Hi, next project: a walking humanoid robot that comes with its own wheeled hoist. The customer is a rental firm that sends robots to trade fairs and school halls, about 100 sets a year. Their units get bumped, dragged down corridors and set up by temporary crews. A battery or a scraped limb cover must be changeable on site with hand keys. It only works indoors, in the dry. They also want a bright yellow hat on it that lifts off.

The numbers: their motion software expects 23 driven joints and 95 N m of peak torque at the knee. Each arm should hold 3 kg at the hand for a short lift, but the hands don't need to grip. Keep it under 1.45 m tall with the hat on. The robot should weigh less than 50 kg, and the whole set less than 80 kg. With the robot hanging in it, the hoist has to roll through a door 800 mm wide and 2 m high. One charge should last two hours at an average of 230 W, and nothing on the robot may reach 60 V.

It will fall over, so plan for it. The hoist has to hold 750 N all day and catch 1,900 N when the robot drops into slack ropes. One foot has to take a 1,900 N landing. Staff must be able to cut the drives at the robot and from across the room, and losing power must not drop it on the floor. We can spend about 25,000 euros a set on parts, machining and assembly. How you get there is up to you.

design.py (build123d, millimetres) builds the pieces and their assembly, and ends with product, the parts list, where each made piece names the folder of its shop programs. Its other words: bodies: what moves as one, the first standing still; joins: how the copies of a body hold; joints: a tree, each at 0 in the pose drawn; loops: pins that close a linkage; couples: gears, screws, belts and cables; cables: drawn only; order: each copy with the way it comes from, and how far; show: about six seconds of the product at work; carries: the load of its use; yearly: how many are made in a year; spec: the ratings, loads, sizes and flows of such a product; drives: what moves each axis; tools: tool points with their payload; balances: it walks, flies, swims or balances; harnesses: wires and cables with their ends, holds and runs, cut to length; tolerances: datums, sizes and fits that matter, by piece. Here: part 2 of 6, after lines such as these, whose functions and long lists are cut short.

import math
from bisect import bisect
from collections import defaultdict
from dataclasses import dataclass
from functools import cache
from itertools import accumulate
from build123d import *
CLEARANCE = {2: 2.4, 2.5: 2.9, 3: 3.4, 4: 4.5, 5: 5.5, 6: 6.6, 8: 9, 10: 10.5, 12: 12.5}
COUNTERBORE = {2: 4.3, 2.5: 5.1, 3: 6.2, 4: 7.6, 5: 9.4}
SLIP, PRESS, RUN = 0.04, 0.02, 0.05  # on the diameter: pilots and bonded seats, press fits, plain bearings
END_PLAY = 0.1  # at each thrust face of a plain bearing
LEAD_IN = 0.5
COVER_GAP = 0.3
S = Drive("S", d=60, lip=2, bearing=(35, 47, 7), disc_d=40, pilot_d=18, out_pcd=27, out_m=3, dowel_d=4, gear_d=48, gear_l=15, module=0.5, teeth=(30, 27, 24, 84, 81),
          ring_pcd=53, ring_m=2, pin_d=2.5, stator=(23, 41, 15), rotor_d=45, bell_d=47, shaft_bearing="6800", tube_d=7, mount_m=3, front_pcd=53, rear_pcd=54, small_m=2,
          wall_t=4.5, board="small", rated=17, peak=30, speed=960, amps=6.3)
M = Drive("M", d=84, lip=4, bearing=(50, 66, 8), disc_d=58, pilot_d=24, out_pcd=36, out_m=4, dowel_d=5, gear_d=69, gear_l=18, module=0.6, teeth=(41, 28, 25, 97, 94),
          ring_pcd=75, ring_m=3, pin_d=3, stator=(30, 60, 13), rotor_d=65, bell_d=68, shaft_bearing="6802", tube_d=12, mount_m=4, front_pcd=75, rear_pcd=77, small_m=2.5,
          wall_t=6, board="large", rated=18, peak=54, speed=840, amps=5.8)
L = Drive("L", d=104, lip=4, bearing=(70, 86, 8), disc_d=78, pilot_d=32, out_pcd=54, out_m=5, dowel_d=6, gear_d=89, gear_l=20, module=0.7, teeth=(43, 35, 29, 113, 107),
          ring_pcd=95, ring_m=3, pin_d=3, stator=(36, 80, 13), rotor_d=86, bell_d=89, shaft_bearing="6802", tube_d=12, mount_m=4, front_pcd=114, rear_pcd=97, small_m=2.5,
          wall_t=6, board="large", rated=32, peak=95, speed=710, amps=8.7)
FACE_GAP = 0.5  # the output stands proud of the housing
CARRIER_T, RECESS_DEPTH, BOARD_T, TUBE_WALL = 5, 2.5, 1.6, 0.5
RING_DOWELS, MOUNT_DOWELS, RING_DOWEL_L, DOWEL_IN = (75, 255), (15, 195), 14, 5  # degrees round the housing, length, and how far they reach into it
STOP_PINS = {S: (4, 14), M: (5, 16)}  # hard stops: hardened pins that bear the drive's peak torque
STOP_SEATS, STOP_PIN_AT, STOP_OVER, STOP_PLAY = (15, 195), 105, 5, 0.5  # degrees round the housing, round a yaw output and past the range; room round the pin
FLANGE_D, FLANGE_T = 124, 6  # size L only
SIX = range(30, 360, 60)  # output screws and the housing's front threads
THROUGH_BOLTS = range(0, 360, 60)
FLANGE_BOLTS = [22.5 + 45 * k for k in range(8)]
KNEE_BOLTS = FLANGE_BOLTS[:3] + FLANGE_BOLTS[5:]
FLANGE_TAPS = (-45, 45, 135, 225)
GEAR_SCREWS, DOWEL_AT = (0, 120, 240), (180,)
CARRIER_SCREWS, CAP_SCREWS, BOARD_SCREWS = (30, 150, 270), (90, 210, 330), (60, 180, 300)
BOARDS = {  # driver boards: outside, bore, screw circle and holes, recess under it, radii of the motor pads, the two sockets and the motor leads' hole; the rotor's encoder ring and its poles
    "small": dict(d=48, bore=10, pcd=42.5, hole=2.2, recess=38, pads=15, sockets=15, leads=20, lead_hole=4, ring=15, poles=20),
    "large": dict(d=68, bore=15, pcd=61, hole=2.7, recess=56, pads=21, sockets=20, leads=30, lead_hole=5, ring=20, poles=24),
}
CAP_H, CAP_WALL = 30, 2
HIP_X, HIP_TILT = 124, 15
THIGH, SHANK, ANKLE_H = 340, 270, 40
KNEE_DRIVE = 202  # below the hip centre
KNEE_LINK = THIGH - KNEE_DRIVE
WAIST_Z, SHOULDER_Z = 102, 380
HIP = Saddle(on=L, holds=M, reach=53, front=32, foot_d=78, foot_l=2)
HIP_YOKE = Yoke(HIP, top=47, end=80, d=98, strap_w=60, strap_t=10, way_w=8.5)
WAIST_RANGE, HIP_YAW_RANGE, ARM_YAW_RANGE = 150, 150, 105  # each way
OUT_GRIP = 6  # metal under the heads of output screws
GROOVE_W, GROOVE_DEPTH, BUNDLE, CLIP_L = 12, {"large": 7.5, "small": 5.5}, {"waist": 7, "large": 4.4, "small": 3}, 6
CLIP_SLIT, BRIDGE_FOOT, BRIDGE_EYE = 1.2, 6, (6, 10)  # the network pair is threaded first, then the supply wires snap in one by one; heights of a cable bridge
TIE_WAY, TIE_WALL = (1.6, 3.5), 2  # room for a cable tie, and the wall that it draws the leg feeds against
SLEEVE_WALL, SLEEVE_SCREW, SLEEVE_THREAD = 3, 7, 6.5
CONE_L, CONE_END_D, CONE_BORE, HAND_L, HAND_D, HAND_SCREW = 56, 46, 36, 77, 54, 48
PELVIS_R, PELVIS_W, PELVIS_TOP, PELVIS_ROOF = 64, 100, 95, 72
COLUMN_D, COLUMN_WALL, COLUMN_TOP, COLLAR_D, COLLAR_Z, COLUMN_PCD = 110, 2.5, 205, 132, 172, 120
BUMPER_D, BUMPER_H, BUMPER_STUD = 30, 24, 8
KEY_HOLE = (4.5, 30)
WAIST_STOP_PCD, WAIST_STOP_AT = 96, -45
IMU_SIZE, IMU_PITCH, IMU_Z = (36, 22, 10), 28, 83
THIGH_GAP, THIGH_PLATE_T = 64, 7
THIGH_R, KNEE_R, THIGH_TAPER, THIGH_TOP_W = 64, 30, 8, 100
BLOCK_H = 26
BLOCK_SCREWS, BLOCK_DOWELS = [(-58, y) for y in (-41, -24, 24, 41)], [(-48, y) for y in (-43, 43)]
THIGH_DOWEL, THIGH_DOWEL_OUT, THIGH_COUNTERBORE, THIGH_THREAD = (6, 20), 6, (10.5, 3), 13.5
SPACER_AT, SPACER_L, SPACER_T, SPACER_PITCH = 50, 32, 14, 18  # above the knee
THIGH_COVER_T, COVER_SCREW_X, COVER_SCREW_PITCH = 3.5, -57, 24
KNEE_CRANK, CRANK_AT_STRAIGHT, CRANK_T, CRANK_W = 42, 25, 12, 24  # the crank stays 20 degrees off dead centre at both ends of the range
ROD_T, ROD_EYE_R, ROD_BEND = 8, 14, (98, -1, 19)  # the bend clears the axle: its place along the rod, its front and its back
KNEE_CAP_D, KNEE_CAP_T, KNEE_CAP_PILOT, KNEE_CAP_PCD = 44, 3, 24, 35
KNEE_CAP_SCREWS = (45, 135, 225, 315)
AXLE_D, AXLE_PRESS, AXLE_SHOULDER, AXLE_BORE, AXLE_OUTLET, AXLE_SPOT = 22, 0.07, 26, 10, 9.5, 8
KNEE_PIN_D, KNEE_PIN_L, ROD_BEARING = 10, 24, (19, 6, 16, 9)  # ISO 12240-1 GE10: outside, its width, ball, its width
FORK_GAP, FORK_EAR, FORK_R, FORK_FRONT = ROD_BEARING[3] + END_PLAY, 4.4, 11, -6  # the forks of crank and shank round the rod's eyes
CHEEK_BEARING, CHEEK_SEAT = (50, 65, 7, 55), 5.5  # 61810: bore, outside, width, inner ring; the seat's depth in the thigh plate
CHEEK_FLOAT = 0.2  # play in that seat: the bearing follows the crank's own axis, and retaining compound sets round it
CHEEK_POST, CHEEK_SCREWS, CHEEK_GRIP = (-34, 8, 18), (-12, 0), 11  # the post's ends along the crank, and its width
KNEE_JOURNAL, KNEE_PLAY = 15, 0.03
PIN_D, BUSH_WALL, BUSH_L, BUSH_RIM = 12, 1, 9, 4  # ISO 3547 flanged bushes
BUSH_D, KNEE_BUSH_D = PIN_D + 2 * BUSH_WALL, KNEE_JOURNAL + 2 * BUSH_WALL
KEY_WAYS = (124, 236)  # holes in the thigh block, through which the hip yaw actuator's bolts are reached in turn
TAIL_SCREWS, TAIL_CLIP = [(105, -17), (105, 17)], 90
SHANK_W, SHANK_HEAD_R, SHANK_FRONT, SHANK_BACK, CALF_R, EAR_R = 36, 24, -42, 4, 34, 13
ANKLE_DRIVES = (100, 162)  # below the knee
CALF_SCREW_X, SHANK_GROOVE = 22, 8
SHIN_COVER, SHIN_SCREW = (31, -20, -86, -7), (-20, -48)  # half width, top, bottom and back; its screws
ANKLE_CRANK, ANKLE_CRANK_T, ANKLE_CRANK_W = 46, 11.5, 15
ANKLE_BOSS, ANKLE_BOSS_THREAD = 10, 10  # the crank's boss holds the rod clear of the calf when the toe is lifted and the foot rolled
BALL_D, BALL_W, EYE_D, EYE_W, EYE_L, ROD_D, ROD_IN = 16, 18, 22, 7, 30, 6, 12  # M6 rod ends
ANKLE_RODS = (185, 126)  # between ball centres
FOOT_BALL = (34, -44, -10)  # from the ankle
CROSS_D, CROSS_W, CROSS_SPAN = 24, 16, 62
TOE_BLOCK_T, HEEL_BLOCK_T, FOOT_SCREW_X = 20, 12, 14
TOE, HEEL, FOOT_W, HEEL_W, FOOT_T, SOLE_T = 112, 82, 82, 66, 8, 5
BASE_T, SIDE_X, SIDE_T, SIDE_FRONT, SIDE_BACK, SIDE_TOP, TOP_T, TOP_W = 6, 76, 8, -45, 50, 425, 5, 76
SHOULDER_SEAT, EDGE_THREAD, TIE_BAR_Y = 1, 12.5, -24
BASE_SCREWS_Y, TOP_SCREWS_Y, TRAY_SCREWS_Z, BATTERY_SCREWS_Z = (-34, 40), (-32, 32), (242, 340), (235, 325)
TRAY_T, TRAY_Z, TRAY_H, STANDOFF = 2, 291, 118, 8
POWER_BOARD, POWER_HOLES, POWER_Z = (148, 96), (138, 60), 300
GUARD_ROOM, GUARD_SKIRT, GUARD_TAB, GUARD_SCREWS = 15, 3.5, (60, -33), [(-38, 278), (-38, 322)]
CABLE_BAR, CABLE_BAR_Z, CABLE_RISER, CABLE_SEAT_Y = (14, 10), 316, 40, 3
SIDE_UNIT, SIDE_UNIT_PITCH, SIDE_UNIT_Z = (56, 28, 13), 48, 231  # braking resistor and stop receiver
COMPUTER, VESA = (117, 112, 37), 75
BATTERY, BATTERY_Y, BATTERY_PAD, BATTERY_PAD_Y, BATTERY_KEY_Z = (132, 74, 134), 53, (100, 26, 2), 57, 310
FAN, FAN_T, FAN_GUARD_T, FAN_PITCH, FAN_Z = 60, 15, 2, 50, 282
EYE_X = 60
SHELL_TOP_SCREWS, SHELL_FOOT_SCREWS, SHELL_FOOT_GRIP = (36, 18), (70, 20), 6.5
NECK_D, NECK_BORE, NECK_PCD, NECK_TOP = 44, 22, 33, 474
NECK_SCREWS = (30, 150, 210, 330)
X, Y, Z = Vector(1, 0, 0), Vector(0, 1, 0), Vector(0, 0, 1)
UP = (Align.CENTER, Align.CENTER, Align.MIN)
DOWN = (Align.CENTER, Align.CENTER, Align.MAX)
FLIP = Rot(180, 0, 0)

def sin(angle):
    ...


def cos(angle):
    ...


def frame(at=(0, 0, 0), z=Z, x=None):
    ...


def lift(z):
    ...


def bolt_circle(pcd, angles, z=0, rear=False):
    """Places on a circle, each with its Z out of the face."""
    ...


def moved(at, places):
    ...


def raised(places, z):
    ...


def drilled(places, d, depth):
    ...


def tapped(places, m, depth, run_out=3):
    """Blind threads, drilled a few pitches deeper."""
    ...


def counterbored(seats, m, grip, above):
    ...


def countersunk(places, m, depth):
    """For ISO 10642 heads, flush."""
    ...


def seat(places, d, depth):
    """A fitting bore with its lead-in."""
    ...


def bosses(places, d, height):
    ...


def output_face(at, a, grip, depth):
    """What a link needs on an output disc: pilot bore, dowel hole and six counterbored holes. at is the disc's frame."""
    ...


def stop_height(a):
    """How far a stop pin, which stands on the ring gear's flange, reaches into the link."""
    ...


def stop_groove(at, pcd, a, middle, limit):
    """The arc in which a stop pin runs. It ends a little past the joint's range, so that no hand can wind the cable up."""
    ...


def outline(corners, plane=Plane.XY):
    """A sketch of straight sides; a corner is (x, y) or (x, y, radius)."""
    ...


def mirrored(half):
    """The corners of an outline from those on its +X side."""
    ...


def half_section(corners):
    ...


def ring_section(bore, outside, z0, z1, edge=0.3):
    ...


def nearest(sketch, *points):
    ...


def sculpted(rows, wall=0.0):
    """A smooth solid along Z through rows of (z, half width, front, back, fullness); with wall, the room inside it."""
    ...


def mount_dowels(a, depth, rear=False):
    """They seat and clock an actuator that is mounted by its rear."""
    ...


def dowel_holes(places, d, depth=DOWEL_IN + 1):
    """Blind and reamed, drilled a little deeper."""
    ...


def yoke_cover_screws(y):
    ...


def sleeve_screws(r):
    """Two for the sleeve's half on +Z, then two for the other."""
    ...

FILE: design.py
def make_cable_clip(size, width):
    """Grips the bundle in a round groove or a flat way. The cable runs along Z, the floor lies toward -X."""
    floor = GROOVE_DEPTH[size] / 2
    with BuildPart() as clip:
        with BuildSketch():
            with Locations((-floor, 0)):
                Rectangle(2 * floor - 0.2, width, align=(Align.MIN, Align.CENTER))
            if width == GROOVE_W:
                with Locations((GROOVE_W - floor, 0)):
                    SlotOverall(2 * GROOVE_W - 0.1, GROOVE_W - COVER_GAP, mode=Mode.INTERSECT)
            Circle(BUNDLE[size] / 2, mode=Mode.SUBTRACT)
            Rectangle(floor, CLIP_SLIT, align=(Align.MIN, Align.CENTER), mode=Mode.SUBTRACT)
        extrude(amount=CLIP_L / 2, both=True)
    return clip.part


def make_cable_bridge(a, size):
    """Stands on two of a driver board's screws and grips the bundle on the axis, so that no twist reaches the plug. Z = 0 is the board's underside."""
    pcd, feet, (low, high) = BOARDS[a.board]["pcd"], BOARD_SCREWS[::2], BRIDGE_EYE
    with BuildPart() as bridge:
        with BuildSketch(Plane.XY.offset(low - 0.6)):
            with PolarLocations(pcd / 4 - 1, 2, -feet[0], 2 * feet[0], endpoint=True):
                Rectangle(pcd / 2 - 2, 4)
        extrude(amount=4)
        drilled([lift(low)], BOARDS[a.board]["bore"] + 1, low)
        bosses([lift(low)], BUNDLE[size] + 5, high - low)
        bosses(bolt_circle(pcd, feet, BOARD_T), COUNTERBORE[a.small_m] + 1, BRIDGE_FOOT)
        counterbored(bolt_circle(pcd, feet, BOARD_T + BRIDGE_FOOT), a.small_m, BRIDGE_FOOT, high)
        cable_eye(lift(high), size, high, low + 2)
    return bridge.part


def cable_eye(at, size, depth, reach):
    """Grips a bundle that runs along Z; its slit opens toward X."""
    drilled([at], BUNDLE[size], depth)
    with Locations(at * Pos(reach / 2, 0)):
        Box(reach, CLIP_SLIT, depth, align=DOWN, mode=Mode.SUBTRACT)


def make_arm_cover(y):
    """Disc over the output screws, and a fairing that hides the cable way and runs out on the tube."""
    r, top = y.d / 2, y.face + 2.5
    rows = [(4, r - 1, -top + 0.4, top - 0.4, 7), (y.top, r + 1.5, -top + 0.4, top - 0.4, 6), (y.head_end + 2, r + 1.8, -top + 0.4, top - 0.4, 5.5), (y.end - 1, r + 1.8, -r - 1.8, r + 1.8, 2)]
    with BuildPart() as cover:
        add(sculpted(rows).moved(frame(z=X, x=Y)))
        with BuildSketch(Plane.XZ):
            Polygon((0, y.back), (y.top, y.back), (y.top, 8), (y.end, 8), (y.end, top), (0, top), align=None)
        extrude(amount=y.d, both=True, mode=Mode.INTERSECT)
        revolve(outline([(0, y.back), (r + 2, y.back), (r + 2, top, 5), (0, top)], Plane.XZ), Axis.Z)
        drilled([frame((y.end, 0, 0), X)], y.d + 2 * COVER_GAP, y.end - y.top + COVER_GAP)
        with BuildSketch(Plane.XY.offset(y.face)):  # room for the strap
            Circle(y.strap_w / 2 + COVER_GAP)
            Rectangle(y.head_end + COVER_GAP, y.strap_w + 2 * COVER_GAP, align=(Align.MIN, Align.CENTER))
        extrude(amount=-y.face, mode=Mode.SUBTRACT)
        extrude(outline(mirrored([(r - 3, 0), (r - 3, 14), (y.strap_w / 2, 27)]), Plane.YZ.offset(y.top - COVER_GAP)), y.head_end - y.top + 2 * COVER_GAP, mode=Mode.SUBTRACT)
        counterbored(raised(yoke_cover_screws(y), 1.4), 3, 2, 3)
    return cover.part


def make_hip_cable_cover():
    y = HIP_YOKE
    with BuildPart() as cover:
        with BuildSketch(Plane.XY.offset(y.face)):
            Circle(13)
            Rectangle(y.window, 11, align=(Align.MIN, Align.CENTER))
            with Locations((y.window, 0)):
                RectangleRounded(18, 40, 6)
        extrude(amount=3)
        fillet(cover.edges().group_by(Axis.Z)[-1], 1)
        counterbored(raised(yoke_cover_screws(y), 1.4), 3, 2, 3)
    return cover.part


def make_hip_sleeve():
    """Half of the tube round the hip yaw actuator; a lip at its lower end backs it against the housing."""
    y = HIP_YOKE
    r, lip, top, bottom = y.d / 2, M.d / 2 + COVER_GAP, y.head_end + COVER_GAP, y.end + M.length - 2
    with BuildPart() as sleeve:
        revolve(outline([(top, r), (bottom, r), (bottom, lip), (bottom - 2, lip), (bottom - 2, r - SLEEVE_WALL), (top, r - SLEEVE_WALL)]), Axis.X)
        split(bisect_by=Plane.XY.offset(COVER_GAP / 2), keep=Keep.TOP)
        countersunk(sleeve_screws(r)[:2], 3, SLEEVE_WALL + 1)
    return sleeve.part


def drum_screw_seats():
    return bolt_circle(L.front_pcd, FLANGE_TAPS, FLANGE_T - L.housing_end + 3)


def make_hip_drum():
    """Half of the cover round the hip pitch actuator and its flange screws."""
    inner, outer, front, foot = L.d / 2 + COVER_GAP, FLANGE_D / 2 + 2.5, -2, FLANGE_T - L.housing_end
    with BuildPart() as drum:
        revolve(outline([(inner, front), (outer, front, 6), (outer, 1 - L.housing_end), (outer - 2, 1 - L.housing_end), (outer - 2, front - 2, 4), (inner, front - 2)], Plane.XZ), Axis.Z)
        with BuildSketch(Plane.XY.offset(foot)):
            with PolarLocations(inner + 5.5, len(FLANGE_TAPS), FLANGE_TAPS[0]):
                Rectangle(11, 12)
        extrude(amount=3)
        counterbored(drum_screw_seats(), 3, 3, L.length)
        split(bisect_by=Plane.YZ.offset(COVER_GAP / 2), keep=Keep.TOP)
    return drum.part


def wrist_cone_profile():
    return [(S.pilot_d / 2, 0, LEAD_IN), (S.d / 2, 0, 1), (S.d / 2, 18), (CONE_END_D / 2, CONE_L), (CONE_BORE / 2, CONE_L, LEAD_IN), (CONE_BORE / 2, OUT_GRIP), (S.pilot_d / 2, OUT_GRIP)]


def hand_screw_seats():
    return [frame((0, side * (CONE_BORE / 2 + 3), HAND_SCREW), Y * side) for side in (-1, 1)]


def make_wrist_cone():
    with BuildPart() as cone:
        revolve(half_section(wrist_cone_profile()), Axis.Z)
        drilled(bolt_circle(S.out_pcd, SIX, OUT_GRIP), CLEARANCE[S.out_m], OUT_GRIP)
        drilled(bolt_circle(S.out_pcd, DOWEL_AT, OUT_GRIP), S.dowel_d, OUT_GRIP)
        counterbored(hand_screw_seats(), 3, 5, 8)
    return cone.part


def make_hand_ball():
    spigot = CONE_BORE - 0.5
    with BuildPart() as ball:
        with Locations(lift(HAND_L)):
            Sphere(HAND_D / 2)
        split(bisect_by=Plane.XY.offset(CONE_L + 3), keep=Keep.TOP)
        bosses([lift(CONE_L)], CONE_END_D - 4, 4)
        bosses([lift(HAND_SCREW - 6)], spigot, CONE_L - HAND_SCREW + 6)
        with Locations(lift(HAND_L)):
            Sphere(HAND_D / 2 - 5, mode=Mode.SUBTRACT)
        drilled([lift(HAND_L)], spigot - 16, HAND_L)
        drilled(hand_screw_seats(), 2.3, 12)
    return ball.part


# ---------------------------------------------------------------- pelvis and waist


def hip_pitch_frame(side):
    """The hip pitch actuator on the pelvis: its axis runs outward and down through the hip centre."""
    axis = Vector(side * cos(HIP_TILT), 0, -sin(HIP_TILT))
    return frame(X * side * HIP_X - axis * HIP.reach, axis, Y * side)


PELVIS_MIDDLE = (hip_pitch_frame(1) * lift(-L.housing_end)).position.Z
BUMPER = lift(PELVIS_MIDDLE - PELVIS_R) * FLIP
WAIST = frame((0, 0, WAIST_Z), -Z, X)
IMU = frame((0, PELVIS_W / 2, IMU_Z), Y, X)
WAIST_STOP, COLUMN_FOOT = bolt_circle(WAIST_STOP_PCD, [WAIST_STOP_AT])[0], WAIST_Z + FACE_GAP - M.wall_t


def imu_screws():
    return [IMU * Pos(side * IMU_PITCH / 2, 0) for side in (-1, 1)]


def pelvis_key_holes():
    """From below, in line with the waist's screws."""
    return [Pos(0, side * M.out_pcd / 2, PELVIS_MIDDLE - PELVIS_R) * FLIP for side in (-1, 1)]


def make_pelvis():
    """A wedge between the flanges of the two hip pitch actuators, open for their boards and cables."""
    faces = [hip_pitch_frame(side) * lift(-L.housing_end) for side in (1, -1)]
    middle = PELVIS_MIDDLE
    with BuildPart() as pelvis:
        with BuildSketch(Plane.YZ) as side_view:
            with Locations((0, middle)):
                Circle(PELVIS_R)
                Rectangle(PELVIS_W, PELVIS_TOP - middle, align=(Align.CENTER, Align.MIN))
            fillet(nearest(side_view, (-PELVIS_W / 2, middle + 40), (PELVIS_W / 2, middle + 40)), 11)
            fillet(side_view.vertices().group_by(Axis.Y)[-1], 1)
        extrude(amount=PELVIS_W / 2, both=True)
        for face in faces:
            split(bisect_by=Plane(face), keep=Keep.BOTTOM)
            seat([face], L.d, CARRIER_T + 0.5)
            tapped(moved(face, bolt_circle(L.front_pcd, FLANGE_BOLTS)), L.mount_m, 7.2, run_out=1.5)  # bottoming tap: the lowest ones end beside the key holes
        extrude(outline(mirrored([(42, middle - 42, 40), (42, middle + 20, 20), (29, PELVIS_ROOF, 9)]), Plane.YZ), PELVIS_W, both=True, mode=Mode.SUBTRACT)
        with BuildSketch(Plane.XZ):  # windows front and back
            with Locations((0, middle + 6)):
                SlotOverall(58, 20, rotation=90)
        extrude(amount=PELVIS_W, both=True, mode=Mode.SUBTRACT)
        bosses([WAIST], M.disc_d, WAIST_Z - PELVIS_TOP)
        seat([WAIST * FLIP], M.pilot_d, WAIST_Z - PELVIS_ROOF)
        drilled(moved(WAIST, bolt_circle(M.out_pcd, DOWEL_AT, rear=True)), M.dowel_d, WAIST_Z - PELVIS_ROOF)
        drilled(moved(WAIST, bolt_circle(M.out_pcd, SIX, rear=True)), CLEARANCE[M.out_m], WAIST_Z - PELVIS_ROOF)
        dowel_holes([WAIST_STOP * lift(PELVIS_TOP)], STOP_PINS[M][0] - PRESS, PELVIS_TOP - COLUMN_FOOT + M.ring_front)
        drilled(pelvis_key_holes(), *KEY_HOLE)
        tapped(imu_screws(), 3, 7)
        tapped([BUMPER], 5, BUMPER_STUD)
    return pelvis.part


def make_waist_clip():
    """Bonded into the pelvis' roof, whose underside is Z = 0. The leg feeds' contacts pass freely through its ring;
    the bundle is then tied to the post below, which ends the stretch over which it twists."""
    r, bundle, neck = (M.pilot_d - COVER_GAP) / 2, BUNDLE["waist"], TIE_WAY[1] + 1
    with BuildPart() as clip:
        revolve(ring_section(2 * (r - TIE_WALL), 2 * r, 0, CLIP_L), Axis.Z)
        for reach, top, bottom in ((r - 1, CLIP_L, 0), (bundle / 2 + 2 * TIE_WALL, 0, -neck), (bundle / 2 + 2 * TIE_WALL + 1, -neck, -neck - 1.5)):  # web, post and lip
            with BuildSketch(Plane.XY.offset(bottom)):
                Circle(reach)
                with Locations((0, -bundle / 4)):
                    Rectangle(bundle + 1, reach, align=(Align.CENTER, Align.MAX), mode=Mode.INTERSECT)
                Circle(bundle / 2, mode=Mode.SUBTRACT)
            extrude(amount=top - bottom)
    return clip.part


def waist_column_profile():
    r, collar, floor = COLUMN_D / 2, COLLAR_D / 2, WAIST_Z + FACE_GAP
    return [(M.disc_d / 2 + 1, floor - M.wall_t), (r, floor - M.wall_t, 2), (r, COLLAR_Z), (collar, COLLAR_Z + 6), (collar, COLUMN_TOP, LEAD_IN), (r, COLUMN_TOP, LEAD_IN),
            (r, COLLAR_Z + 6), (r - COLUMN_WALL, COLLAR_Z + 3), (r - COLUMN_WALL, floor + 2), (M.d / 2 + 0.1, floor + 2, LEAD_IN), (M.d / 2 + 0.1, floor), (M.disc_d / 2 + 1, floor)]


def make_waist_column():
    with BuildPart() as column:
        revolve(half_section(waist_column_profile()), Axis.Z)
        countersunk(moved(WAIST, bolt_circle(M.front_pcd, SIX, M.wall_t - FACE_GAP)), M.mount_m, M.wall_t)
        tapped(bolt_circle(COLUMN_PCD, THROUGH_BOLTS, COLUMN_TOP), 5, 12)
        stop_groove(lift(COLUMN_FOOT) * FLIP, WAIST_STOP_PCD, M, -WAIST_STOP_AT, WAIST_RANGE)
    return column.part


# ---------------------------------------------------------------- thigh and knee

THIGH_TOP = HIP_YOKE.end + M.length - KNEE_DRIVE
PLATE_TOP = THIGH_TOP + stop_height(M) + STOP_PLAY  # the stop pin passes over the thigh plates
THIGH_FACE = THIGH_GAP / 2 + THIGH_PLATE_T
THIGH_GROOVE = L.d / 2 + 8.5
KNEE = Pos(KNEE_LINK, 0, 0)
KNEE_OUTPUT = L.housing_end - FLANGE_T - THIGH_FACE
HIP_YAW_OUTPUT = frame((THIGH_TOP, 0, 0), X, -Z)


def thigh_outline(more=0.0, plane=Plane.XY):
    """Side view: a disc round the knee drive that tapers to the knee; more widens it all round."""
    knee, disc, top = KNEE_R + more, THIGH_R + more, THIGH_TOP_W / 2 + more
    touch = (KNEE_LINK + knee * sin(THIGH_TAPER), knee * cos(THIGH_TAPER))
    root = touch[1] + touch[0] * sin(THIGH_TAPER) / cos(THIGH_TAPER)
    with BuildSketch(plane) as side_view:
        Circle(disc)
        Rectangle(-PLATE_TOP, 2 * top, align=(Align.MAX, Align.CENTER))
        Polygon((0, -root), (touch[0], -touch[1]), touch, (0, root), align=None)
        with Locations(KNEE):
            Circle(knee)
        fillet(nearest(side_view, (48, -44), (48, 44)), 45 - more)
        fillet(nearest(side_view, (-40, -top), (-40, top)), 25 - more)
    return side_view.sketch


def spacer_frame(edge=-1):
    """The middle of the spacer's face on the thigh's front edge (or, for edge = 1, its mirror image)."""
    return KNEE * Rot(0, 0, -edge * THIGH_TAPER) * Pos(-SPACER_AT, edge * KNEE_R)


def spacer_screws(edge=-1):
    return [spacer_frame(edge) * Pos(side * SPACER_PITCH / 2, -edge * SPACER_T / 2) for side in (-1, 1)]


def thigh_screw_seats(spacer=()):
    """Flat seats, from a plate's outer face: the screws clamp the plate, and leave its place to the dowels."""
    return raised([*(Pos(*at) for at in BLOCK_SCREWS), *spacer], -THIGH_COUNTERBORE[1])


def make_thigh_plate(inner):
    """Z = 0 is the outer face. Both edges are drilled for the spacer, so one plate serves both legs.
    The seats of crank and knee are finished in one set-up with the dowel holes, so those of the two plates are in line."""
    with BuildPart() as plate:
        extrude(thigh_outline(), -THIGH_PLATE_T)
        with BuildSketch(Plane.XY.offset(-THIGH_PLATE_T)):  # pockets on the hidden side
            with Locations((84, 0)):
                RectangleRounded(36, 26 if inner else 36, 9)
            if not inner:
                Circle(54)
                Circle(CHEEK_BEARING[1] / 2 + 4, mode=Mode.SUBTRACT)
        extrude(amount=4, mode=Mode.SUBTRACT)
        seat([KNEE], KNEE_CAP_PILOT, THIGH_PLATE_T)
        drilled(moved(KNEE, bolt_circle(KNEE_CAP_PCD, KNEE_CAP_SCREWS)), 3, THIGH_PLATE_T)  # tapped through
        drilled([Pos(*at) for at in BLOCK_DOWELS], THIGH_DOWEL[0] + PRESS, THIGH_PLATE_T)
        spacer = spacer_screws(-1) + spacer_screws(1)
        seats = thigh_screw_seats(() if inner else spacer)
        drilled(seats, CLEARANCE[5], THIGH_PLATE_T)
        drilled(raised(seats, THIGH_COUNTERBORE[1]), *THIGH_COUNTERBORE)
        if inner:
            countersunk(spacer, 5, THIGH_PLATE_T)  # these cones place the spacer
            seat([Pos()], L.d, THIGH_PLATE_T)
            drilled([Pos(-L.d / 2 - 1, 0)], 18, THIGH_PLATE_T)  # cable notch
            drilled(bolt_circle(L.front_pcd, KNEE_BOLTS), L.mount_m, THIGH_PLATE_T)  # tapped through
            drilled([Pos(*at) for at in TAIL_SCREWS], 3, THIGH_PLATE_T)  # tapped through
        else:
            seat([lift(-THIGH_PLATE_T) * FLIP], CHEEK_BEARING[1] + CHEEK_FLOAT, CHEEK_SEAT)
    return plate.part


def top_cover_screws(edge):
    return [frame((COVER_SCREW_X, edge * THIGH_TOP_W / 2, side * COVER_SCREW_PITCH / 2), Y * edge) for side in (-1, 1)]


def spacer_cover_screws(end):
    return [spacer_frame() * frame((end * SPACER_PITCH / 2, 0, side * COVER_SCREW_PITCH / 2), -Y) for side in (-1, 1)]


def make_thigh_block():
    """Joins the two thigh plates to the hip yaw output. Each dowel hole is reamed through, and takes one dowel for each plate."""
    with BuildPart() as block:
        with Locations((THIGH_TOP + BLOCK_H / 2, 0)):
            Box(BLOCK_H, THIGH_TOP_W, THIGH_GAP)
        with BuildSketch():
            Circle(KNEE_CRANK + ROD_EYE_R + 1)
            SlotOverall(2 * THIGH_GROOVE, GROOVE_W)  # cable groove over the knee drive
        extrude(amount=THIGH_GAP, both=True, mode=Mode.SUBTRACT)
        output_face(HIP_YAW_OUTPUT, M, OUT_GRIP, BLOCK_H)
        stop_groove(HIP_YAW_OUTPUT * FLIP, M.ring_pcd, M, -STOP_PIN_AT, HIP_YAW_RANGE)
        drilled(moved(HIP_YAW_OUTPUT, bolt_circle(M.rear_pcd, KEY_WAYS, rear=True)), COUNTERBORE[M.mount_m], BLOCK_H)
        for face in (lift(THIGH_GAP / 2), FLIP * lift(THIGH_GAP / 2)):
            tapped([face * Pos(*at) for at in BLOCK_SCREWS], 5, THIGH_THREAD)
        drilled([Pos(*at, THIGH_GAP / 2) for at in BLOCK_DOWELS], THIGH_DOWEL[0] - PRESS, THIGH_GAP)
        tapped(top_cover_screws(-1) + top_cover_screws(1), 3, 8)
    return block.part


def make_thigh_spacer():
    with BuildPart() as spacer:
        Box(SPACER_L, SPACER_T, THIGH_GAP, align=(Align.CENTER, Align.MIN, Align.CENTER))
        own = spacer_frame().inverse()
        for place in moved(own, spacer_screws()):
            tapped([place * lift(THIGH_GAP / 2), place * FLIP * lift(THIGH_GAP / 2)], 5, THIGH_THREAD)
        tapped(moved(own, spacer_cover_screws(-1) + spacer_cover_screws(1)), 3, 8)
    return spacer.part


def make_thigh_cover(edge, start, end, screws):
    """A band that lies on the edges of the thigh plates, between two stations along the thigh."""
    with BuildPart() as cover:
        extrude(thigh_outline(THIGH_COVER_T), THIGH_FACE, both=True)
        brow = cover.edges().filter_by(Axis.Z).group_by(Axis.X)[0]
        fillet([*brow, *(e for z in (0, -1) for e in cover.edges().group_by(Axis.Z)[z] if e.center().X > PLATE_TOP + 1)], 2.4)
        extrude(thigh_outline(0.1), THIGH_FACE, both=True, mode=Mode.SUBTRACT)
        with Locations(((start + end) / 2, edge * 60)):
            Box(end - start, 100, 100, mode=Mode.INTERSECT)
        countersunk(raised(screws, THIGH_COVER_T), 3, THIGH_COVER_T)
    return cover.part


THIGH_SEAM = spacer_frame().position.X
THIGH_COVERS = {"Thigh front cover": (-1, PLATE_TOP, THIGH_SEAM - 0.5, top_cover_screws(-1) + spacer_cover_screws(-1)),
                "Knee guard": (-1, THIGH_SEAM + 0.5, KNEE_LINK + 14, spacer_cover_screws(1)),
                "Thigh rear cover": (1, PLATE_TOP, 8, top_cover_screws(1))}


def knee_cover_seats():
    return bolt_circle(L.front_pcd, FLANGE_TAPS, FLANGE_T + 3) + [Pos(*at, 3) for at in TAIL_SCREWS]


def make_knee_drive_cover():
    """Dome over the knee drive's board, with a tail over the cable to the hollow knee axle. Z = 0 lies on the inner thigh plate."""
    r, top, tail, wall = FLANGE_D / 2 + 2.5, FLANGE_T + CARRIER_T + CAP_H, 15, CAP_WALL
    dome = lambda less: outline([(0, 0), (r - less, 0), (r - less, 22 - less / 2, 8), (36 - less / 2, top - less, 20), (0, top - less)], Plane.XZ)
    ramp = lambda less: outline([(40, 0), (KNEE_LINK, 0), (KNEE_LINK, tail - less - 1), (95, tail - less - 1, 40), (40, 26 - less)], Plane.XZ)
    with BuildPart() as cover:
        revolve(dome(0), Axis.Z)
        extrude(ramp(0), 11, both=True)
        with Locations(KNEE):
            Cone(KNEE_CAP_D / 2 + 4, KNEE_CAP_D / 2 - 2, tail, align=UP)
        with BuildSketch():
            with Locations((TAIL_SCREWS[0][0], 0)):
                SlotOverall(44, 10, rotation=90)
        extrude(amount=3)
        revolve(dome(wall), Axis.Z, mode=Mode.SUBTRACT)
        extrude(ramp(wall), 11 - wall, both=True, mode=Mode.SUBTRACT)
        with Locations(KNEE):
            Cone(KNEE_CAP_D / 2 + 2, KNEE_CAP_D / 2 - 3, tail - wall, align=UP, mode=Mode.SUBTRACT)
        with BuildSketch(Plane.XY.offset(FLANGE_T)):
            with PolarLocations(r - 6.5, len(FLANGE_TAPS), FLANGE_TAPS[0]):
                Rectangle(10.5, 12)
        extrude(amount=3)
        counterbored(knee_cover_seats(), 3, 3, top)
    return cover.part


def crank_outline(hub, plane):
    with BuildSketch(plane) as plan:
        Circle(hub)
        with Locations((KNEE_CRANK / 2, 0)):
            SlotCenterToCenter(KNEE_CRANK, CRANK_W)
        fillet(nearest(plan, (hub - 2, -CRANK_W / 2), (hub - 2, CRANK_W / 2)), 9)
    return plan.sketch


def cheek_screws(z):
    return [Pos(x, 0, CRANK_T + z) for x in CHEEK_SCREWS]


def make_knee_crank():
    """One hole takes the output's dowel from below and the cheek's from above."""
    with BuildPart() as crank:
        extrude(crank_outline(-CHEEK_POST[0], Plane.XY), CRANK_T)
        seat([FLIP], L.pilot_d, 2.5)
        drilled(bolt_circle(L.out_pcd, DOWEL_AT, CRANK_T), L.dowel_d + PRESS, CRANK_T)
        counterbored(bolt_circle(L.out_pcd, SIX, OUT_GRIP), L.out_m, OUT_GRIP, CRANK_T)
        drilled(cheek_screws(0), 5, CRANK_T)  # tapped through
        seat([Pos(KNEE_CRANK, 0, CRANK_T)], KNEE_PIN_D - PRESS, CRANK_T)
    return crank.part


CHEEK_RACE = THIGH_GAP / 2 - KNEE_OUTPUT + CHEEK_SEAT - 0.2 - CHEEK_BEARING[2]  # over the knee drive's output face


def make_crank_cheek():
    """Closes the crank's fork over the rod, and runs in a second bearing in the outer thigh plate. Its post stands where the rod never comes."""
    (start, end, width), web, top = CHEEK_POST, CRANK_T + FORK_GAP, CHEEK_RACE + CHEEK_BEARING[2] - 0.5
    with BuildPart() as cheek:
        with BuildSketch(Plane.XY.offset(CRANK_T)):
            with Locations(((start + end) / 2, 0)):
                SlotOverall(end - start, width)
        extrude(amount=FORK_GAP)
        extrude(crank_outline(1 - start, Plane.XY.offset(web)), CHEEK_RACE - 0.3 - web)
        bosses([Pos(KNEE_CRANK, 0, web)], KNEE_PIN_D + 7, FORK_EAR)
        bosses([lift(web)], CHEEK_BEARING[3] - 2, CHEEK_RACE - web)
        bosses([lift(web)], CHEEK_BEARING[0] + PRESS, top - web)
        drilled([Pos(KNEE_CRANK, 0, top)], KNEE_PIN_D, top)
        dowel_holes(bolt_circle(L.out_pcd, DOWEL_AT, CRANK_T, rear=True), L.dowel_d - PRESS, RING_DOWEL_L / 2)
        counterbored(cheek_screws(CHEEK_GRIP), 5, CHEEK_GRIP, top)
    return cheek.part

def make_knee_rod():
    """Y points backward. Turned over, it serves the other leg."""
    along, front, back = ROD_BEND
    with BuildPart() as rod:
        with BuildSketch() as plan:
            add(outline([(0, -6), (along, front, 12), (KNEE_LINK, -9), (KNEE_LINK, 8), (along, back, 40), (0, 6)]))
            with Locations(Pos(), KNEE):
                Circle(ROD_EYE_R)
            fillet(nearest(plan, (13, -5), (12, 8), (KNEE_LINK - 12, -6), (KNEE_LINK - 9, 11)), 12)
        extrude(amount=ROD_T)
        seat([eye * face for eye in (Pos(), KNEE) for face in (FLIP, lift(ROD_T))], ROD_BEARING[0] - PRESS, ROD_T)
    return rod.part


def make_rod_bearing():
    """Outer ring of a spherical plain bearing, about its middle."""
    outside, width, ball, _ = ROD_BEARING
    with BuildPart() as ring:
        revolve(ring_section(KNEE_PIN_D, outside, -width / 2, width / 2), Axis.Z)
        Sphere((ball + SLIP) / 2, mode=Mode.SUBTRACT)
    return ring.part


def make_rod_bearing_ball():
    *_, ball, width = ROD_BEARING
    with BuildPart() as inner:
        Sphere(ball / 2)
        Cylinder(ball, width, mode=Mode.INTERSECT)
        Hole(KNEE_PIN_D / 2)
    return inner.part


def make_bush(d):
    """As fitted. The ankle's run on a stock pin."""
    bore, outside, rim, end = (d + RUN if d == PIN_D else d) / 2, d / 2 + BUSH_WALL + PRESS, d / 2 + BUSH_RIM, BUSH_L - BUSH_WALL
    with BuildPart() as bush:
        revolve(half_section([(bore, -BUSH_WALL, 0.3), (rim, -BUSH_WALL), (rim, 0), (outside, 0), (outside, end, 0.3), (bore, end, 0.3)]), Axis.Z)
    return bush.part


def knee_cap_profile():
    bore, pilot = KNEE_BUSH_D / 2, (KNEE_CAP_PILOT - SLIP) / 2
    return [(bore, KNEE_CAP_T, LEAD_IN), (KNEE_CAP_D / 2, KNEE_CAP_T, LEAD_IN), (KNEE_CAP_D / 2, 0), (pilot, 0), (pilot, -THIGH_PLATE_T, LEAD_IN), (bore, -THIGH_PLATE_T, LEAD_IN)]


def knee_cap_screws():
    return bolt_circle(KNEE_CAP_PCD, KNEE_CAP_SCREWS, KNEE_CAP_T)


def make_knee_cap():
    """Holds one of the knee's two bushes in a thigh plate, and comes off with it from outside."""
    with BuildPart() as cap:
        revolve(half_section(knee_cap_profile()), Axis.Z)
        countersunk(knee_cap_screws(), 3, KNEE_CAP_T)
    return cap.part


AXLE_THRUST, AXLE_END = THIGH_GAP / 2 - BUSH_WALL - END_PLAY, THIGH_GAP / 2 - BUSH_WALL + BUSH_L
AXLE_MOUTHS = [lift(-AXLE_END) * FLIP, frame((AXLE_SPOT, 0, 0), X)]


def knee_axle_profile(stock=0):
    """stock: left on the journals and the press seat for grinding."""
    bore, journal, press, free, half = AXLE_BORE / 2, (KNEE_JOURNAL - KNEE_PLAY) / 2 + stock, (AXLE_D + AXLE_PRESS) / 2 + stock, AXLE_D / 2 - 0.2, SHANK_W / 2
    return [(bore, AXLE_END, LEAD_IN), (journal, AXLE_END, LEAD_IN + stock), (journal, AXLE_THRUST), (free, AXLE_THRUST, LEAD_IN), (free, half + 1), (press, half), (press, -half),
            (AXLE_SHOULDER / 2, -half), (AXLE_SHOULDER / 2, -AXLE_THRUST, LEAD_IN), (journal, -AXLE_THRUST), (journal, -AXLE_END, LEAD_IN + stock), (bore, -AXLE_END, 0.3)]


def make_knee_axle():
    """Pressed into the shank up to its shoulder. The ankle drives' cable goes in at its inner end, -Z, and leaves down the shank, along X."""
    with BuildPart() as axle:
        revolve(half_section(knee_axle_profile()), Axis.Z)
        drilled(AXLE_MOUTHS[1:], AXLE_OUTLET, AXLE_SPOT)
        drilled(raised(AXLE_MOUTHS[1:], 5), GROOVE_W, 5)
    return axle.part


def make_cable_bush(hole):
    r = (hole - 0.1) / 2
    with BuildPart() as bush:
        revolve(outline([(r - 1, -4, 0.6), (r, -4), (r, 0), (r + 1, 0), (r + 1, 1), (r - 1, 1, 0.8)], Plane.XZ), Axis.Z)
    return bush.part


# ---------------------------------------------------------------- shank, ankle and foot

KNEE_PIN = (KNEE_CRANK * sin(CRANK_AT_STRAIGHT), -KNEE_CRANK * cos(CRANK_AT_STRAIGHT))
CALF_Z = -sum(ANKLE_DRIVES) / 2


def ankle_drive_frame(k):
    return frame((0, SHANK_FRONT + S.wall_t - FACE_GAP, -ANKLE_DRIVES[k]), -Y, Z)


def calf_outline(r, y):
    with BuildSketch(Plane.XZ.offset(-y)) as calf:
        with Locations((0, CALF_Z)):
            SlotCenterToCenter(ANKLE_DRIVES[1] - ANKLE_DRIVES[0], 2 * r, rotation=90)
    return calf.sketch


def calf_screws():
    return [frame((side * CALF_SCREW_X, SHANK_BACK, CALF_Z), Y) for side in (-1, 1)]


def shin_screws():
    return [frame((side * SHANK_W / 2, *SHIN_SCREW), X * side) for side in (-1, 1)]


def make_shank():
    top, bottom = CALF_R - ANKLE_DRIVES[0], -CALF_R - ANKLE_DRIVES[1]
    (pin_y, pin_z), ear = KNEE_PIN, SHANK_W / 2 + FORK_GAP + FORK_EAR
    with BuildPart() as shank:
        with BuildSketch(Plane.YZ):
            Circle(SHANK_HEAD_R)
            add(outline([(-SHANK_HEAD_R, 0), (-SHANK_HEAD_R, -26, 30), (SHANK_FRONT, top + 6, 12), (SHANK_FRONT, bottom - 4, 10), (-EAR_R, 36 - SHANK, 20), (-EAR_R, -SHANK), (EAR_R, -SHANK),
                         (EAR_R, bottom - 22, 20), (SHANK_BACK, bottom - 5, 12), (SHANK_BACK, pin_z - ROD_EYE_R, 7), (pin_y + ROD_EYE_R, pin_z - ROD_EYE_R, ROD_EYE_R), (pin_y + ROD_EYE_R, pin_z + 6, 10),
                         (SHANK_HEAD_R * cos(15), SHANK_HEAD_R * sin(15))]))
            with Locations((0, -SHANK)):
                Circle(EAR_R)
        extrude(amount=CALF_R + 1, both=True)
        with BuildSketch(Plane.XZ) as front_view:
            Rectangle(SHANK_W, 3 * SHANK)
            with Locations((0, CALF_Z)):
                SlotOverall(top - bottom, 2 * CALF_R, rotation=90)
            fillet(nearest(front_view, *[(side * SHANK_W / 2, z) for side in (-1, 1) for z in (top - 5, bottom + 5)]), 25)
            with Locations((0, -SHANK)):
                RectangleRounded(CROSS_W + 2, 64, 6.5, mode=Mode.SUBTRACT)  # fork
        extrude(amount=60, both=True, mode=Mode.INTERSECT)
        with BuildSketch(Plane.YZ):  # an ear on each side, so that one shank serves both legs
            with Locations(KNEE_PIN):
                Circle(FORK_R)
                Rectangle(pin_y - FORK_FRONT, 2 * FORK_R, align=(Align.MAX, Align.CENTER))
        extrude(amount=ear, both=True)
        with Locations(*[(side * (SHANK_W + FORK_GAP) / 2, pin_y, pin_z) for side in (-1, 1)]):
            Box(FORK_GAP, 2 * (ROD_EYE_R + 1), 2 * ROD_EYE_R, mode=Mode.SUBTRACT)
        for k in (0, 1):
            at = ankle_drive_frame(k)
            drilled([at * lift(-FACE_GAP)], S.d + 0.1, S.length)
            drilled([at * lift(S.wall_t)], S.disc_d + 2, 2 * S.wall_t)
            countersunk(moved(at, bolt_circle(S.front_pcd, SIX, S.wall_t - FACE_GAP)), S.mount_m, S.wall_t)
        for side in (-1, 1):
            seat([frame((side * SHANK_W / 2, 0, 0), X * side)], AXLE_D, SHANK_W)
            seat([frame((side * ear, pin_y, pin_z), X * side)], KNEE_PIN_D - PRESS, ear)
        tapped(shin_screws(), 3, 7)
        drilled([frame((SHANK_W / 2, 0, -SHANK), X)], BUSH_D, SHANK_W)
        with BuildSketch(Plane.XZ.offset(SHANK_GROOVE)):  # cable groove from the knee's bore to the calf
            with Locations((0, -36)):
                SlotOverall(88, GROOVE_W, rotation=90)
        extrude(amount=-60, mode=Mode.SUBTRACT)
        tapped(calf_screws(), 3, 8)
    return shank.part


def make_shin_cover():
    """Sits astride the shank's neck from the front, and fairs it out to the width of the calf."""
    half, top, bottom, back = SHIN_COVER
    with BuildPart() as cover:
        extrude(outline([(back, top), (-SHANK_HEAD_R - 3.5, top), (SHANK_FRONT, -42, 30), (SHANK_FRONT, bottom), (back, bottom)], Plane.YZ), half, both=True)
        fillet([edge for side in (0, -1) for edge in cover.edges().group_by(Axis.X)[side] if edge.center().Y < -SHANK_HEAD_R], 9)
        extrude(outline([(back, top), (-SHANK_HEAD_R - 1, top), (-SHANK_HEAD_R - 1, -26), (SHANK_FRONT + 2.5, -51), (SHANK_FRONT, -51), (SHANK_FRONT, bottom), (back, bottom)], Plane.YZ),
                (SHANK_W + COVER_GAP) / 2, both=True, mode=Mode.SUBTRACT)
        extrude(outline(mirrored([(SHANK_W / 2, -57), (24, -73), (half - 1, -80), (half, -80), (half, bottom)]), Plane.XZ), -SHANK_FRONT, mode=Mode.SUBTRACT)  # room for the calf
        counterbored(raised(shin_screws(), 3), 3, 3, half)
    return cover.part


def make_calf_cover():
    """Covers both ankle drives from behind; its hood takes the cable from the knee."""
    depth = ankle_drive_frame(0).position.Y + S.length + CAP_H - SHANK_BACK
    top = CALF_R - ANKLE_DRIVES[0]

    def shoulders(wall):
        """Slanted, to let the knee rod pass when the leg is folded."""
        start = top + 7 - wall / sin(45)
        for side in (-1, 1):
            extrude(outline([(0, start), (50, start - 50), (50, start)], Plane.YZ.offset(side * (SHANK_W / 2 - wall))), side * CALF_R, mode=Mode.SUBTRACT)

    with BuildPart(mode=Mode.PRIVATE) as room:
        extrude(calf_outline(CALF_R - CAP_WALL, SHANK_BACK), CAP_WALL - depth)
        fillet(room.edges().group_by(Axis.Y)[-1], 18)
        shoulders(CAP_WALL)
    with BuildPart() as cover:
        extrude(calf_outline(CALF_R, SHANK_BACK), -depth)
        fillet(cover.edges().group_by(Axis.Y)[-1], 18 + CAP_WALL)
        shoulders(0)
        extrude(outline([(SHANK_BACK, top - 14), (38, top - 14), (26, top + 8, 10), (SHANK_BACK + 1, top + 8), (SHANK_BACK, top + 6.5)], Plane.YZ), 8, both=True)
        add(room.part, mode=Mode.SUBTRACT)
        extrude(outline([(SHANK_BACK, top - 16), (36.5, top - 16), (25, top + 6, 8), (SHANK_BACK, top + 6)], Plane.YZ), 6, both=True, mode=Mode.SUBTRACT)
        with BuildSketch(Plane.XZ.offset(-SHANK_BACK)):
            with Locations(*[(side * (CALF_SCREW_X + 3), CALF_Z) for side in (-1, 1)]):
                Rectangle(16, 9)
        extrude(amount=-3)
        counterbored(raised(calf_screws(), 3), 3, 3, depth)
    return cover.part


def make_ankle_crank():
    with BuildPart() as crank:
        with BuildSketch(Plane.XY.offset(S.wall_t)) as plan:
            Circle(S.disc_d / 2)
            with Locations((ANKLE_CRANK / 2, 0)):
                SlotCenterToCenter(ANKLE_CRANK, ANKLE_CRANK_W)
            fillet(nearest(plan, (18, -8), (18, 8)), 20)
        extrude(amount=ANKLE_CRANK_T - S.wall_t)
        bosses([Pos()], S.disc_d - 2, S.wall_t)
        output_face(Pos(), S, OUT_GRIP, ANKLE_CRANK_T)
        bosses([Pos(ANKLE_CRANK, 0, ANKLE_CRANK_T)], ANKLE_CRANK_W, ANKLE_BOSS)
        tapped([Pos(ANKLE_CRANK, 0, ANKLE_CRANK_T + ANKLE_BOSS)], 6, ANKLE_BOSS_THREAD)
    return crank.part


def rod_length(k):
    return ANKLE_RODS[k] - 2 * (EYE_L - ROD_IN)


def make_ankle_rod(k):
    """Threaded M6 at both ends."""
    with BuildPart() as rod:
        Cylinder(ROD_D / 2, rod_length(k), align=UP)
        chamfer(rod.edges().filter_by(GeomType.CIRCLE), LEAD_IN)
    return rod.part


def make_rod_end():
    """The eye's axis is Z, the tapped shank points along X."""
    with BuildPart() as eye:
        Cylinder(EYE_D / 2, EYE_W)
        bosses([frame((9, 0, 0), X)], EYE_W - 0.5, 6)
        bosses([frame((14, 0, 0), X)], 10, EYE_L - 14)
        Sphere(BALL_D / 2 + 0.04, mode=Mode.SUBTRACT)
        drilled([frame((EYE_L, 0, 0), X)], ROD_D, ROD_IN + 2)
    return eye.part


def make_rod_end_ball():
    with BuildPart() as ball:
        Sphere(BALL_D / 2)
        revolve(half_section([(0, -BALL_W / 2), (5, -BALL_W / 2), (5, 0.5 - BALL_W / 2), (4.2, -7), (4.2, 7), (5, BALL_W / 2 - 0.5), (5, BALL_W / 2), (0, BALL_W / 2)]), Axis.Z)
        Hole(3.05)
    return ball.part


CROSS_JOURNAL = CROSS_SPAN / 2 - END_PLAY, CROSS_SPAN / 2 + BUSH_L


def ankle_cross_profile(stock=0):
    """stock: left on the journals for grinding."""
    journal, (arm, end) = PIN_D / 2 + stock, CROSS_JOURNAL
    half = [(0, end), (journal, end, LEAD_IN + stock), (journal, arm), (7.5, arm, 0.3), (7.5, 15), (CROSS_D / 2, 10)]
    return half + [(c[0], -c[1], *c[2:]) for c in reversed(half)]


CROSS_SCREW = frame((0, CROSS_D / 2, 0), Y)


def make_ankle_cross():
    """Z is the roll axis. The pitch pin goes through it along X, and a set screw from below holds it."""
    with BuildPart() as cross:
        revolve(half_section(ankle_cross_profile()), Axis.Z)
        Box(CROSS_W - 2 * END_PLAY, 2 * CROSS_D, 2 * CROSS_SPAN, mode=Mode.INTERSECT)
        seat([frame((CROSS_W / 2 - END_PLAY, 0, 0), X)], PIN_D, CROSS_W)
        drilled([CROSS_SCREW], 5, CROSS_D / 2)  # tapped through
    return cross.part


FOOT_TOP = SOLE_T + FOOT_T - ANKLE_H
TOE_BLOCK, HEEL_BLOCK = Rot(0, 0, 180) * Pos(0, CROSS_SPAN / 2 + 1), Pos(0, CROSS_SPAN / 2 + 1)


def foot_block_screws(thickness):
    return [Pos(side * FOOT_SCREW_X, thickness / 2, FOOT_TOP) * FLIP for side in (-1, 1)]


def make_foot_block(toe):
    """Bears one end of the ankle cross; the toe block also carries the lower rod ends."""
    thickness, half = TOE_BLOCK_T if toe else HEEL_BLOCK_T, FOOT_BALL[0] - BALL_W / 2
    side_of = [(half, FOOT_TOP), (half, FOOT_BALL[2] + 6, 2), (8, 11, 10)] if toe else [(21, FOOT_TOP), (21, -12, 8), (9, 11, 9)]
    with BuildPart() as block:
        extrude(outline(mirrored(side_of), Plane.XZ), -thickness)
        seat([frame(z=-Y)], BUSH_D, thickness)
        tapped(foot_block_screws(thickness), 5, 9.5, run_out=2)
        if toe:
            tapped([frame((side * half, -FOOT_BALL[1] - CROSS_SPAN / 2 - 1, FOOT_BALL[2]), X * side) for side in (-1, 1)], 6, 14)
    return block.part


def foot_outline(z):
    return outline(mirrored([(FOOT_W / 2 - 3, -TOE, 24), (FOOT_W / 2, -60, 200), (HEEL_W / 2, 20, 200), (HEEL_W / 2, HEEL, 22)]), Plane.XY.offset(z))


def foot_screws():
    return raised(moved(TOE_BLOCK, foot_block_screws(TOE_BLOCK_T)) + moved(HEEL_BLOCK, foot_block_screws(HEEL_BLOCK_T)), FOOT_T)


def make_foot_plate():
    with BuildPart() as plate:
        extrude(foot_outline(FOOT_TOP), -FOOT_T)
        with BuildSketch(Plane.XY.offset(FOOT_TOP - FOOT_T)):  # pockets above the sole
            with Locations((-16, -79), (16, -79)):
                RectangleRounded(26, 48, 9)
            RectangleRounded(48, 54, 9)
        extrude(amount=4, mode=Mode.SUBTRACT)
        countersunk(foot_screws(), 5, FOOT_T)
    return plate.part


def make_sole():
    with BuildPart() as sole:
        extrude(foot_outline(0), SOLE_T)
        drilled([Pos(place.position.X, place.position.Y, SOLE_T) for place in foot_screws()], 12, SOLE_T)  # the foot comes off with its sole on
    return sole.part


# ---------------------------------------------------------------- chest

BASE_TOP, FRAME_TOP, SIDE_MID = COLUMN_TOP + BASE_T, SIDE_TOP + TOP_T, SIDE_X - SIDE_T / 2
TRAY = frame((0, SIDE_FRONT, TRAY_Z), -Y, X)
POWER = frame((0, SIDE_FRONT - STANDOFF, POWER_Z), -Y, X)


def four(x, y, z=0):
    return [Pos(i * x, j * y, z) for j in (-1, 1) for i in (-1, 1)]


def shoulder_frame(side):
    return frame((side * (SIDE_X - SHOULDER_SEAT + M.length), 0, SHOULDER_Z), X * side, -Y)


def make_chest_base():
    with BuildPart() as plate:
        extrude(outline(mirrored([(40, -66, 30), (SIDE_X, SIDE_FRONT, 6), (SIDE_X, SIDE_BACK + 4, 10), (50, 79, 20)]), Plane.XY.offset(COLUMN_TOP)), BASE_T)
        with BuildSketch(Plane.XY.offset(COLUMN_TOP)) as opening:  # two holes take the tie of the leg feeds
            Circle(COLUMN_D / 2 - 5)
            with Locations((0, TIE_BAR_Y)):
                Rectangle(COLUMN_D, COLUMN_D, align=(Align.CENTER, Align.MAX), mode=Mode.SUBTRACT)
            fillet(opening.vertices().group_by(Axis.Y)[0], 9)
            with Locations((-6.5, TIE_BAR_Y - 7), (6.5, TIE_BAR_Y - 7)):
                Circle(3.5)
        extrude(amount=BASE_T, mode=Mode.SUBTRACT)
        countersunk(bolt_circle(COLUMN_PCD, THROUGH_BOLTS, BASE_TOP), 5, BASE_T)
        countersunk([Pos(side * SIDE_MID, y, COLUMN_TOP) * FLIP for side in (-1, 1) for y in BASE_SCREWS_Y], 4, BASE_T)
        drilled(four(*SHELL_FOOT_SCREWS, BASE_TOP), 3, BASE_T)  # tapped through
    return plate.part


def make_battery_pad():
    """Keeps the pack off the screw heads in the base."""
    with BuildPart() as pad:
        with BuildSketch():
            RectangleRounded(*BATTERY_PAD[:2], 6)
        extrude(amount=BATTERY_PAD[2])
    return pad.part


def fan_screws(side):
    return moved(on_chest_side(side, 0, FAN_Z), four(FAN_PITCH / 2, FAN_PITCH / 2))


def on_chest_side(side, y, z):
    return frame((side * SIDE_X, y, z), X * side, Y)


SIDE_UNIT_HOLES = [Pos(way * SIDE_UNIT_PITCH / 2, 0) for way in (-1, 1)]
CABLE_SEATS = [Pos(x, CABLE_SEAT_Y, CABLE_BAR_Z) for x in (CABLE_RISER, 0)]


def guard_screws(side):
    return [on_chest_side(side, *at) for at in GUARD_SCREWS]


def chest_side_threads(side):
    x = side * SIDE_MID
    ends = [Pos(x, y, BASE_TOP) * FLIP for y in BASE_SCREWS_Y] + [Pos(x, y, SIDE_TOP) for y in TOP_SCREWS_Y]
    return ends + [frame((x, SIDE_FRONT, z), -Y) for z in TRAY_SCREWS_Z] + [frame((x, SIDE_BACK, z), Y) for z in BATTERY_SCREWS_Z]


def make_chest_side(side):
    """Carries a shoulder actuator and a fan outside, the tray on its front edge and the battery on its rear edge."""
    x = side * SIDE_MID
    with BuildPart() as plate:
        extrude(outline([(SIDE_FRONT, BASE_TOP), (SIDE_BACK, BASE_TOP), (SIDE_BACK, SIDE_TOP - 25, 10), (TOP_W / 2, SIDE_TOP), (-TOP_W / 2, SIDE_TOP), (SIDE_FRONT, SIDE_TOP - 25, 10)],
                        Plane.YZ.offset(x)), SIDE_T / 2, both=True)
        rear = shoulder_frame(side) * lift(-M.length)
        drilled([rear * lift(SHOULDER_SEAT)], M.d, SHOULDER_SEAT)
        drilled([rear], BOARDS[M.board]["d"] + 2, SIDE_T)
        drilled(moved(rear, bolt_circle(M.rear_pcd, THROUGH_BOLTS)), M.mount_m, SIDE_T)  # tapped through
        drilled(moved(rear, mount_dowels(M, 0)), M.pin_d + PRESS, SIDE_T)
        drilled([frame((side * SIDE_X, 0, FAN_Z), X * side)], FAN - 3, SIDE_T)
        drilled(fan_screws(side) + guard_screws(side) + moved(on_chest_side(side, 0, SIDE_UNIT_Z), SIDE_UNIT_HOLES), 3, SIDE_T)  # tapped through
        drilled([on_chest_side(side, 0, CABLE_BAR_Z)], CLEARANCE[3], SIDE_T)
        tapped(chest_side_threads(side), 4, EDGE_THREAD)
    return plate.part


def make_cable_bar():
    """Spans the chest between computer and battery. The leg feeds rise at one seat and go down the waist's axis from the other.
    Both are open to the rear: the bundle is laid in before the battery, and a tunnel leads its tie round the seat."""
    half, (width, height), tunnel = SIDE_X - SIDE_T, CABLE_BAR, BUNDLE["waist"] / 2 + TIE_WALL
    with BuildPart() as bar:
        with Locations(lift(CABLE_BAR_Z)):
            Box(2 * half, width, height)
        with BuildSketch(*CABLE_SEATS):
            Circle(BUNDLE["waist"] / 2)
            Rectangle(4 * tunnel, width, align=(Align.CENTER, Align.MIN))
        extrude(amount=height, both=True, mode=Mode.SUBTRACT)
        with BuildSketch(*CABLE_SEATS):
            Circle(tunnel + TIE_WAY[0])
            Circle(tunnel, mode=Mode.SUBTRACT)
        extrude(amount=TIE_WAY[1] / 2, both=True, mode=Mode.SUBTRACT)
        drilled([on_chest_side(side, 0, CABLE_BAR_Z) for side in (-1, 1)], 2.3, SIDE_T + 10)
    return bar.part


def make_chest_top():
    with BuildPart() as plate:
        with BuildSketch(Plane.XY.offset(SIDE_TOP)):
            RectangleRounded(2 * SIDE_X + 4, TOP_W, 5)
        extrude(amount=TOP_T)
        drilled([lift(FRAME_TOP)], NECK_BORE, TOP_T)
        drilled(bolt_circle(NECK_PCD, NECK_SCREWS, FRAME_TOP), CLEARANCE[4], TOP_T)
        countersunk(four(SIDE_MID, TOP_SCREWS_Y[1], FRAME_TOP), 4, TOP_T)
        drilled(four(*SHELL_TOP_SCREWS, FRAME_TOP), 3, TOP_T)  # tapped through
        drilled([Pos(side * EYE_X, 0, FRAME_TOP) for side in (-1, 1)], CLEARANCE[8], TOP_T)
    return plate.part


def tray_screws():
    return [Pos(side * SIDE_MID, z - TRAY_Z, TRAY_T) for side in (-1, 1) for z in TRAY_SCREWS_Z]


def standoff_places():
    return moved(Pos(0, POWER_Z - TRAY_Z), four(POWER_HOLES[0] / 2, POWER_HOLES[1] / 2))


def make_tray():
    """The computer hangs behind it on VESA 75; the power board stands in front."""
    with BuildPart() as tray:
        with BuildSketch():
            RectangleRounded(2 * SIDE_X + 4, TRAY_H, 6)
            RectangleRounded(56, 56, 8, mode=Mode.SUBTRACT)
            with Locations(*[(side * (SIDE_X + 4), POWER_Z - TRAY_Z) for side in (-1, 1)]):  # notches for the guard's tabs
                RectangleRounded(9, GUARD_TAB[0] + 3, 1, mode=Mode.SUBTRACT)
        extrude(amount=TRAY_T)
        drilled(tray_screws() + four(VESA / 2, VESA / 2, TRAY_T), CLEARANCE[4], TRAY_T)
        drilled(raised(standoff_places(), TRAY_T), 4.2, TRAY_T)
    return tray.part
